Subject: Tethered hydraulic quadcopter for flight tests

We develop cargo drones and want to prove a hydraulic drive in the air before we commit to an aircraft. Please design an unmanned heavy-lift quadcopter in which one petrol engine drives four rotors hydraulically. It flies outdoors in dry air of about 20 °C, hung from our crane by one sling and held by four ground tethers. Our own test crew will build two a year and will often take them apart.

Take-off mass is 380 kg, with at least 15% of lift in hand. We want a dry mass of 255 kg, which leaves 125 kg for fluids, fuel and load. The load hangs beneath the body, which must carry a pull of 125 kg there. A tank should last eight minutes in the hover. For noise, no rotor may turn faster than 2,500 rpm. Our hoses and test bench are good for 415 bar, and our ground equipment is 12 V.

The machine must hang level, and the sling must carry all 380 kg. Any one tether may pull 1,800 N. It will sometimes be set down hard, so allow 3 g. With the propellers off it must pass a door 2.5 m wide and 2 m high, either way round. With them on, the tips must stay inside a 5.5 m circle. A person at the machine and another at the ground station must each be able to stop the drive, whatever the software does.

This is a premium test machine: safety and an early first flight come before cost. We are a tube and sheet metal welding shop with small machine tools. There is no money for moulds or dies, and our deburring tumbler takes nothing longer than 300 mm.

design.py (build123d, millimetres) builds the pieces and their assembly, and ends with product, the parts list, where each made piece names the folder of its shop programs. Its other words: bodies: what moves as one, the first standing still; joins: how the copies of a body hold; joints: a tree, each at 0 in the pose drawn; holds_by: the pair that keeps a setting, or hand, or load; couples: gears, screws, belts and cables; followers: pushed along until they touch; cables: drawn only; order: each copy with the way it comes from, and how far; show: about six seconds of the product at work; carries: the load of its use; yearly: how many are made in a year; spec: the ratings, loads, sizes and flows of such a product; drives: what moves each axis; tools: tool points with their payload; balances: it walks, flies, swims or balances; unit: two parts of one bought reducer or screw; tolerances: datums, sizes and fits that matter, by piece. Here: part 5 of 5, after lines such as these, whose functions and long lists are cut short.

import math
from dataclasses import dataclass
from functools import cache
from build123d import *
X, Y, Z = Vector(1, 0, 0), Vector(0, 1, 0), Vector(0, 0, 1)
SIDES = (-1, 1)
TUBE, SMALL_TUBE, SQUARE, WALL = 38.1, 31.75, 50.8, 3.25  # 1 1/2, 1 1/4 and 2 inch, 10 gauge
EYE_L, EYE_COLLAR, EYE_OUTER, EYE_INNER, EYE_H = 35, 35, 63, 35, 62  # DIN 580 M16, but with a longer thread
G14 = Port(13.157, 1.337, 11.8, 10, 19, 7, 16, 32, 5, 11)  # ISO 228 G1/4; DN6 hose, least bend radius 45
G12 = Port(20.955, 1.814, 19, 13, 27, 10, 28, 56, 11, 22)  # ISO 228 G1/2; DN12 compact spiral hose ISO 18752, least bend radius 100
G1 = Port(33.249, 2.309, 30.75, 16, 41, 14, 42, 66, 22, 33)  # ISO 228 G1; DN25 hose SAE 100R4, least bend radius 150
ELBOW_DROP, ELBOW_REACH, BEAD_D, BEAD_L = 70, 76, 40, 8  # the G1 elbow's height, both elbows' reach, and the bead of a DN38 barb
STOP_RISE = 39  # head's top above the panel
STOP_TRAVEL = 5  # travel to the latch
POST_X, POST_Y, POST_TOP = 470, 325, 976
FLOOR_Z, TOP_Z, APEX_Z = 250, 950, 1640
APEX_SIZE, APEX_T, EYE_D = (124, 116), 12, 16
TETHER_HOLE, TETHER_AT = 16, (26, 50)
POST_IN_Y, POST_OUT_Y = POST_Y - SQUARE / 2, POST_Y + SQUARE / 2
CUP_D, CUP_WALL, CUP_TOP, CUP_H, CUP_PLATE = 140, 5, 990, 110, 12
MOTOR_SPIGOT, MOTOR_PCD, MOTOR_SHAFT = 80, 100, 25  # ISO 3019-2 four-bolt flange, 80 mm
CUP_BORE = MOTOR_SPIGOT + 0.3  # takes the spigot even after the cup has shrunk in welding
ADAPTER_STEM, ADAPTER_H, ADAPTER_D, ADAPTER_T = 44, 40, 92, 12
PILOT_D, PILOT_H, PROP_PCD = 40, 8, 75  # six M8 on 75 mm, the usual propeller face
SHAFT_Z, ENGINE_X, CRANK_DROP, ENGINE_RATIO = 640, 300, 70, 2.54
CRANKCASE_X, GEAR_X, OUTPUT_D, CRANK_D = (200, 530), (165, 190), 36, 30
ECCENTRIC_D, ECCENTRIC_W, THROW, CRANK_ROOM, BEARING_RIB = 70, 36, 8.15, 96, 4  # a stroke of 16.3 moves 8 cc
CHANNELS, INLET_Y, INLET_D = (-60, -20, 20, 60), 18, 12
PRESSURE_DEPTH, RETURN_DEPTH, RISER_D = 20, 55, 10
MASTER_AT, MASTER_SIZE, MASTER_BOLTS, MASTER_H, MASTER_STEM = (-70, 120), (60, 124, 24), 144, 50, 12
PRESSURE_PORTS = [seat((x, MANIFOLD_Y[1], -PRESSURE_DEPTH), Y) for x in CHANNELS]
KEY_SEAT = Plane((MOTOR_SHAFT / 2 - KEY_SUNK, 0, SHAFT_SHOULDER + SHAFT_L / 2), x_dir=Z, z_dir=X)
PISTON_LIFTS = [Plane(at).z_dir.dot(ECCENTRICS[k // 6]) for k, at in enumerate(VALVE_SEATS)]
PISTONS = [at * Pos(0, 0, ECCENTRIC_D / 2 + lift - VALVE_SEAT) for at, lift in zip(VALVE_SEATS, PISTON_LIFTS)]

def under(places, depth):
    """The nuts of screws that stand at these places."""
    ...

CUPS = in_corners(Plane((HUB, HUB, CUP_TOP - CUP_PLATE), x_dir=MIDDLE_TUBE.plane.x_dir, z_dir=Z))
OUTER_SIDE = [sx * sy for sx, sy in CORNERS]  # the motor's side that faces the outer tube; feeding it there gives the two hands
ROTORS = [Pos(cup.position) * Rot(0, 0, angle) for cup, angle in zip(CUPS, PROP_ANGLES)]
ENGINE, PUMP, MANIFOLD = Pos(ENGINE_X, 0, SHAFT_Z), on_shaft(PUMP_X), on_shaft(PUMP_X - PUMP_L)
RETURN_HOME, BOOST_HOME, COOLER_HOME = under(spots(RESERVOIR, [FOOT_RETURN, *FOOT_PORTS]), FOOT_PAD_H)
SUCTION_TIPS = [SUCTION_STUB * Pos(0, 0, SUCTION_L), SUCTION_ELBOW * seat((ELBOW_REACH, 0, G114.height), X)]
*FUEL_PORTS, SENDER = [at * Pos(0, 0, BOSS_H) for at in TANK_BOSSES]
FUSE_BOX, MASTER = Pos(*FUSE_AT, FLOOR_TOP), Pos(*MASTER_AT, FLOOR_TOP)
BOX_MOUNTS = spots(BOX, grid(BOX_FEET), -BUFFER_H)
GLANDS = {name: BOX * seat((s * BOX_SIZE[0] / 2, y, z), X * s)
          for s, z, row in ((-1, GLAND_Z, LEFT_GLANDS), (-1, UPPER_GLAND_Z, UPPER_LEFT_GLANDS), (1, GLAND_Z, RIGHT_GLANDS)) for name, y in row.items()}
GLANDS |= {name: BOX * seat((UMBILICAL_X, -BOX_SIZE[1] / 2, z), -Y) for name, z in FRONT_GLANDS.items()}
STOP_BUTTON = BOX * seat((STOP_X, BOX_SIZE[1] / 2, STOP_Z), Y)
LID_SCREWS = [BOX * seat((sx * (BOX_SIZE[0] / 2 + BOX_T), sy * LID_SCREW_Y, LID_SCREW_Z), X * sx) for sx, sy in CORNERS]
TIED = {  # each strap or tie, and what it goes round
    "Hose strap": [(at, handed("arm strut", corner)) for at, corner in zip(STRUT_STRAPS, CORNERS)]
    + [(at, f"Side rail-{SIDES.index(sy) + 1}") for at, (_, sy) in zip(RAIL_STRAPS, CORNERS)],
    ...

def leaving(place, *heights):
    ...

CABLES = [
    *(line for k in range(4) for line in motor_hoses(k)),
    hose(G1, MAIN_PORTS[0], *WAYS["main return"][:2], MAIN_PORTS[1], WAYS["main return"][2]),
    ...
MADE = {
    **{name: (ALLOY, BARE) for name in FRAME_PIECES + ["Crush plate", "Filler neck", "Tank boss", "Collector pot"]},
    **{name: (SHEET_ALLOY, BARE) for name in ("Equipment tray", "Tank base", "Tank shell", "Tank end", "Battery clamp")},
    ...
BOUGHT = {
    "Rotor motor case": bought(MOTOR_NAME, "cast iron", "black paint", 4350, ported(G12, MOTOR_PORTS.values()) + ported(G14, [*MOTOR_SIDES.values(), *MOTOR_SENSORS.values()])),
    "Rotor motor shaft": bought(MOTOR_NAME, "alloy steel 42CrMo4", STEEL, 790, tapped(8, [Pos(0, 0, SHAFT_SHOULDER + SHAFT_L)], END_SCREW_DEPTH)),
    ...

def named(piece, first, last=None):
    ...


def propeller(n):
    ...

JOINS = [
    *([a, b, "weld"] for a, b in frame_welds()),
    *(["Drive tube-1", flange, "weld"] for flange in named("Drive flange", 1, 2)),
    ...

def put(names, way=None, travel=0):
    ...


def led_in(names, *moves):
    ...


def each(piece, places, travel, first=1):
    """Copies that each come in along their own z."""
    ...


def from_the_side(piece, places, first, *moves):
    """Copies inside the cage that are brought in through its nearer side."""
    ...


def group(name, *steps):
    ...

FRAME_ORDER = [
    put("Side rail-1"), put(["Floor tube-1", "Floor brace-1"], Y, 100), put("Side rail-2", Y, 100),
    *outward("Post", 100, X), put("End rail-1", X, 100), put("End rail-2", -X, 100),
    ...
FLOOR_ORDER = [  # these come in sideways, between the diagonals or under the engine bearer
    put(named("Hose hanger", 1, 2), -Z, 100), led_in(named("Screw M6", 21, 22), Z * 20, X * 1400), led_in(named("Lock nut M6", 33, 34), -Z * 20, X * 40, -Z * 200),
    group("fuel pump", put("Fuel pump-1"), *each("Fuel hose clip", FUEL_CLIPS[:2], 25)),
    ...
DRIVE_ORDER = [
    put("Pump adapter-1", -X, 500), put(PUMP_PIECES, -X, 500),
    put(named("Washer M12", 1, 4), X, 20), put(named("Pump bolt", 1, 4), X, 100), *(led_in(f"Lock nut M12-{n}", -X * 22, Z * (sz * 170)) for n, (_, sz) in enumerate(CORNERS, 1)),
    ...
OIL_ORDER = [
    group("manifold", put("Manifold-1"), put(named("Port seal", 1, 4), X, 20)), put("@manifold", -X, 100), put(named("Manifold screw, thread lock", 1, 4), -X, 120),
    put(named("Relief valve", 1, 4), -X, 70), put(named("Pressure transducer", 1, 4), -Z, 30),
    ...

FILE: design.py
ELECTRIC_ORDER = [
    put("Pump controller-1", X, 100), put(named("Long screw M6", 1, 4), X, 40), put(named("Lock nut M6", 5, 8), -X, 20),
    put("Engine control unit-1", -X, 100), put(named("Screw M6", 5, 8), -X, 40), put(named("Lock nut M6", 9, 12), X, 20),
    put("Satellite antenna-1", Z, 30), led_in("Antenna nut-1", -Z * 60, Y * 700),
    group("control box", put("Control box-1"), put(named("Standoff", 1, 8), -Z, 20), *each("Clinch nut", under(LID_SCREWS, 0), 10),
          *(put([f"Box mount {part}-{n}" for part in ("foot", "rubber", "top")], -Z, 30) for n in range(1, 5)), put(named("Lock nut M6", 25, 28), Z, 120),
          *(put([f"Gland {part}-{n}" for part in ("body", "seal", "dome nut")], Plane(at).z_dir, 20) for n, at in enumerate(GLANDS.values(), 1)),
          *each("Gland locknut", under(GLANDS.values(), 0), 15),
          put(["System controller-1", "Autopilot-1"], Z, 120), put(named("Board screw, nylon patch", 1, 8), Z, 120),
          put(["Stop button body-1", "Stop button head-1"], Y, 60), put("Stop button nut-1", -Y, 30), put("Stop button contacts-1", -Y, 20),
          put("Box lid-1", Z, 40), *each("Lid screw, nylon patch", LID_SCREWS, 20)),
    led_in("@control box", Z * 20, -Y * 700), *from_the_side("Lock nut M6", BOX_MOUNTS, 29, -Z * 70),
    {"put": [copy for name, tied in TIED.items() for copy in named(name, 1, len(tied))], "in_place": "tied"}]
ROTOR_ORDER = [
    *each("Shaft key", [at * KEY_SEAT.location for at in ROTORS], 20), put(named("Hub adapter", 1, 4), Z, 70),
    put(named("End washer", 1, 4), Z, 20), put(named("End screw, thread lock", 1, 4), Z, 40), put(map(propeller, range(1, 5)), Z, 60),
    put(named("Crush plate", 1, 4), Z, 20), put(named("Propeller screw, thread lock", 1, 24), Z, 70)]


def flow(medium, bar, inlet, outlet, clear):
    return {"of": medium, "bar": bar, "in": [round(v, 1) for v in inlet.position], "out": [round(v, 1) for v in outlet.position], "bore": clear}


# The frame is sized for the 112 N m that a motor would give at the hoses' 415 bar; the relief valves hold it to 103
ROTOR_RPM, ROTOR_TORQUE, ROTOR_PEAK, PUMP_RPM, PUMP_TORQUE, PUMP_PEAK = 2500, 103, 112, 2165, 440, 460
RELIEF_BAR, HOSE_BAR, BOOST_BAR, WARM_BOOST_BAR = 385, 415, 2, 5  # the relief valves pass an outlet's full flow at the first
TAKE_OFF_KG, DRY_KG = 380, 255
# As drawn it weighs 284 kg, and 326 with hoses, cables and fluids: 54 kg of load bring it to its take-off mass, with 18% of lift in hand.
# The rails are rated for the whole load below, which takes all the lift and is for pulls on the sling and tethers only.
LOAD_KG, TETHER_PULL = TAKE_OFF_KG - DRY_KG, 1800

product = {
    "name": "Hydraulic heavy-lift quadcopter drone, tethered prototype",
    "yearly": 2,
    "pieces": {**{name: {"folder": name.lower().replace(" ", "_"), "material": material, "finish": finish} for name, (material, finish) in MADE.items()}, **BOUGHT},
    "bodies": {
        "frame": ["Post-1"],
        **{f"rotor {n}": [propeller(n), *named("Propeller screw, thread lock", 6 * n - 5, 6 * n),
                          *(f"{name}-{n}" for name in ("Rotor motor shaft", "Shaft key", "Hub adapter", "End washer", "End screw, thread lock", "Crush plate"))] for n in range(1, 5)},
        # The two discs flex as the engine moves on its mounts; the line is taken as one body
        "drive line": ["Engine output shaft-1", "Engine adapter-1", "Drive tube-1", "Pump hub-1", "Pump shaft-1", "End washer-5", "End screw, thread lock-5", *named("Drive flange", 1, 2),
                       *named("Coupling disc", 1, 2), *named("Centring bearing", 1, 2), *named("Coupling screw, thread lock", 1, 12), *named("Engine flange screw, thread lock", 1, 6)],
        **{f"piston {n}": [f"Pump piston-{n}"] for n in range(1, 13)},
        "crank": ["Engine crankshaft-1"],
        "stop button": ["Stop button head-1"],
        "master knob": ["Master switch knob-1"]},
    "joins": JOINS,
    "joints": [
        *({"name": f"rotor {n}", "type": "hinge", "on": "frame", "moves": f"rotor {n}", "at": list(cup.position), "axis": [0, 0, -hand]}
          for n, (cup, hand) in enumerate(zip(CUPS, OUTER_SIDE), 1)),
        {"name": "pump shaft", "type": "hinge", "on": "frame", "moves": "drive line", "at": [ENGINE_X, 0, SHAFT_Z], "axis": [1, 0, 0]},
        {"name": "crank", "type": "hinge", "on": "frame", "moves": "crank", "at": [ENGINE_X + CRANKCASE_X[0], 0, SHAFT_Z - CRANK_DROP], "axis": [1, 0, 0]},
        *({"name": f"piston {n}", "type": "slide", "on": "frame", "moves": f"piston {n}", "at": list((PUMP * at).position), "axis": list(Plane(PUMP * at).z_dir),
           "range": [round(s * THROW - lift, 2) for s in SIDES]} for n, (at, lift) in enumerate(zip(PISTONS, PISTON_LIFTS), 1)),
        {"name": "stop", "type": "slide", "on": "frame", "moves": "stop button", "at": list(leaving(STOP_BUTTON, STOP_RISE)[0]), "axis": [0, -1, 0], "range": [0, STOP_TRAVEL]},
        {"name": "master switch", "type": "hinge", "on": "frame", "moves": "master knob", "at": list(leaving(MASTER, MASTER_H)[0]), "axis": [0, 0, 1], "range": [0, 90],
         "holds_by": ["Master switch body-1", "Master switch knob-1"]}],
    "couples": [{"follows": "crank", "drive": "pump shaft", "ratio": -ENGINE_RATIO, "between": ["Engine crankshaft-1", "Engine output shaft-1"], "unit": True}],
    "followers": [{"joint": f"piston {n}", "between": [f"Pump piston-{n}", "Pump shaft-1"], "toward": -1} for n in range(1, 13)],  # boost pressure holds them on the eccentrics
    "drives": [  # one engine feeds all four motors: together they get 86 kW, which lifts about 450 kg
        *({"joint": f"rotor {n}", "by": [f"Rotor motor case-{n}", f"Rotor motor shaft-{n}"], "rated": ROTOR_TORQUE, "peak": ROTOR_PEAK, "speed": 6 * ROTOR_RPM} for n in range(1, 5)),
        {"joint": "pump shaft", "by": ["Engine block-1", "Engine crankshaft-1"], "rated": PUMP_TORQUE, "peak": PUMP_PEAK, "speed": 6 * PUMP_RPM}],
    "tools": [{"on": f"Side rail-{n}", "at": [0, s * POST_Y, FLOOR_Z - TUBE / 2], "payload_kg": LOAD_KG / 2} for n, s in enumerate(SIDES, 1)],  # slung from both lower rails
    "balances": True,
    "cables": CABLES,
    "order": FRAME_ORDER + FLOOR_ORDER + DRIVE_ORDER + OIL_ORDER + ELECTRIC_ORDER + ROTOR_ORDER,
    "show": [
        {"move": {"pump shaft": 360}, "seconds": 0.8, "steady": True},
        *({"move": {"pump shaft": pump, **{f"rotor {n}": turn for n, turn in enumerate(rotors, 1)}}, "seconds": 1.3, "steady": True} for pump, rotors in (
            (1080, (360, 360, 360, 360)), (1800, (1080, 1080, 1080, 1080)), (2520, (1620, 1620, 1980, 1980)), (3240, (2520, 2160, 2880, 2520))))],
    "carries": [{"on": ["Side rail-1", "Side rail-2"], "newtons": round(9.81 * LOAD_KG)}],
    "tolerances": {
        "Hub adapter": {"general": "ISO 2768-mK", "datums": [[0, ADAPTER_STEM / 2 - 4, 0], [0, MOTOR_SHAFT / 2, ADAPTER_H / 2]], "features": [
            {"at": [0, MOTOR_SHAFT / 2, ADAPTER_H / 2], "size": "H7", "ra": 0.8}, {"at": [PROP_PCD / 2, 0, ADAPTER_H], "place": 0.05}]},
        "Motor cup": {"general": "ISO 2768-mK", "datums": [[MOTOR_PCD / 2, 0, 0], [CUP_BORE / 2, 0, CUP_PLATE / 2]], "features": [
            {"at": [CUP_BORE / 2, 0, CUP_PLATE / 2], "size": "H9", "ra": 1.6}]}},
    "spec": {
        "grams": 1000 * DRY_KG, "volts": 12, "use": "aircraft, outdoor", "rpm": ROTOR_RPM,
        "loads": [
            {"joint": "pump shaft", "newton_metres": PUMP_PEAK}, {"in": "Manifold-1", "bar": HOSE_BAR}, {"in": "Reservoir shell-1", "bar": WARM_BOOST_BAR},
            {"on": "Foot gusset-1", "newtons": TETHER_PULL, "way": [0.5, -0.6, -0.6], "at": [POST_X, -POST_OUT_Y - TETHER_AT[0], TUBE + TETHER_AT[1] - TETHER_HOLE / 2]},
            {"on": "Lifting eye-1", "newtons": round(9.81 * TAKE_OFF_KG), "way": [0, 0, 1], "at": [0, 0, APEX_Z + APEX_T + EYE_H - 7]}],
        "flows": [
            *(flow("hydraulic oil", RELIEF_BAR, MANIFOLD * Pos(x, INLET_Y, 5), MANIFOLD * port * Pos(0, 0, G12.hexagon), RISER_D - 1) for x, port in zip(CHANNELS, PRESSURE_PORTS)),
            flow("hydraulic oil", BOOST_BAR, RETURN_HOME * Pos(0, 0, G1.hexagon), SUCTION_TIPS[0] * Pos(0, 0, -BEAD_L), G1.bore - 2),
            flow("petrol", 0, *(port * Pos(0, 0, G14.hexagon) for port in FUEL_PORTS[::-1]), G14.bore - 1)]},
}
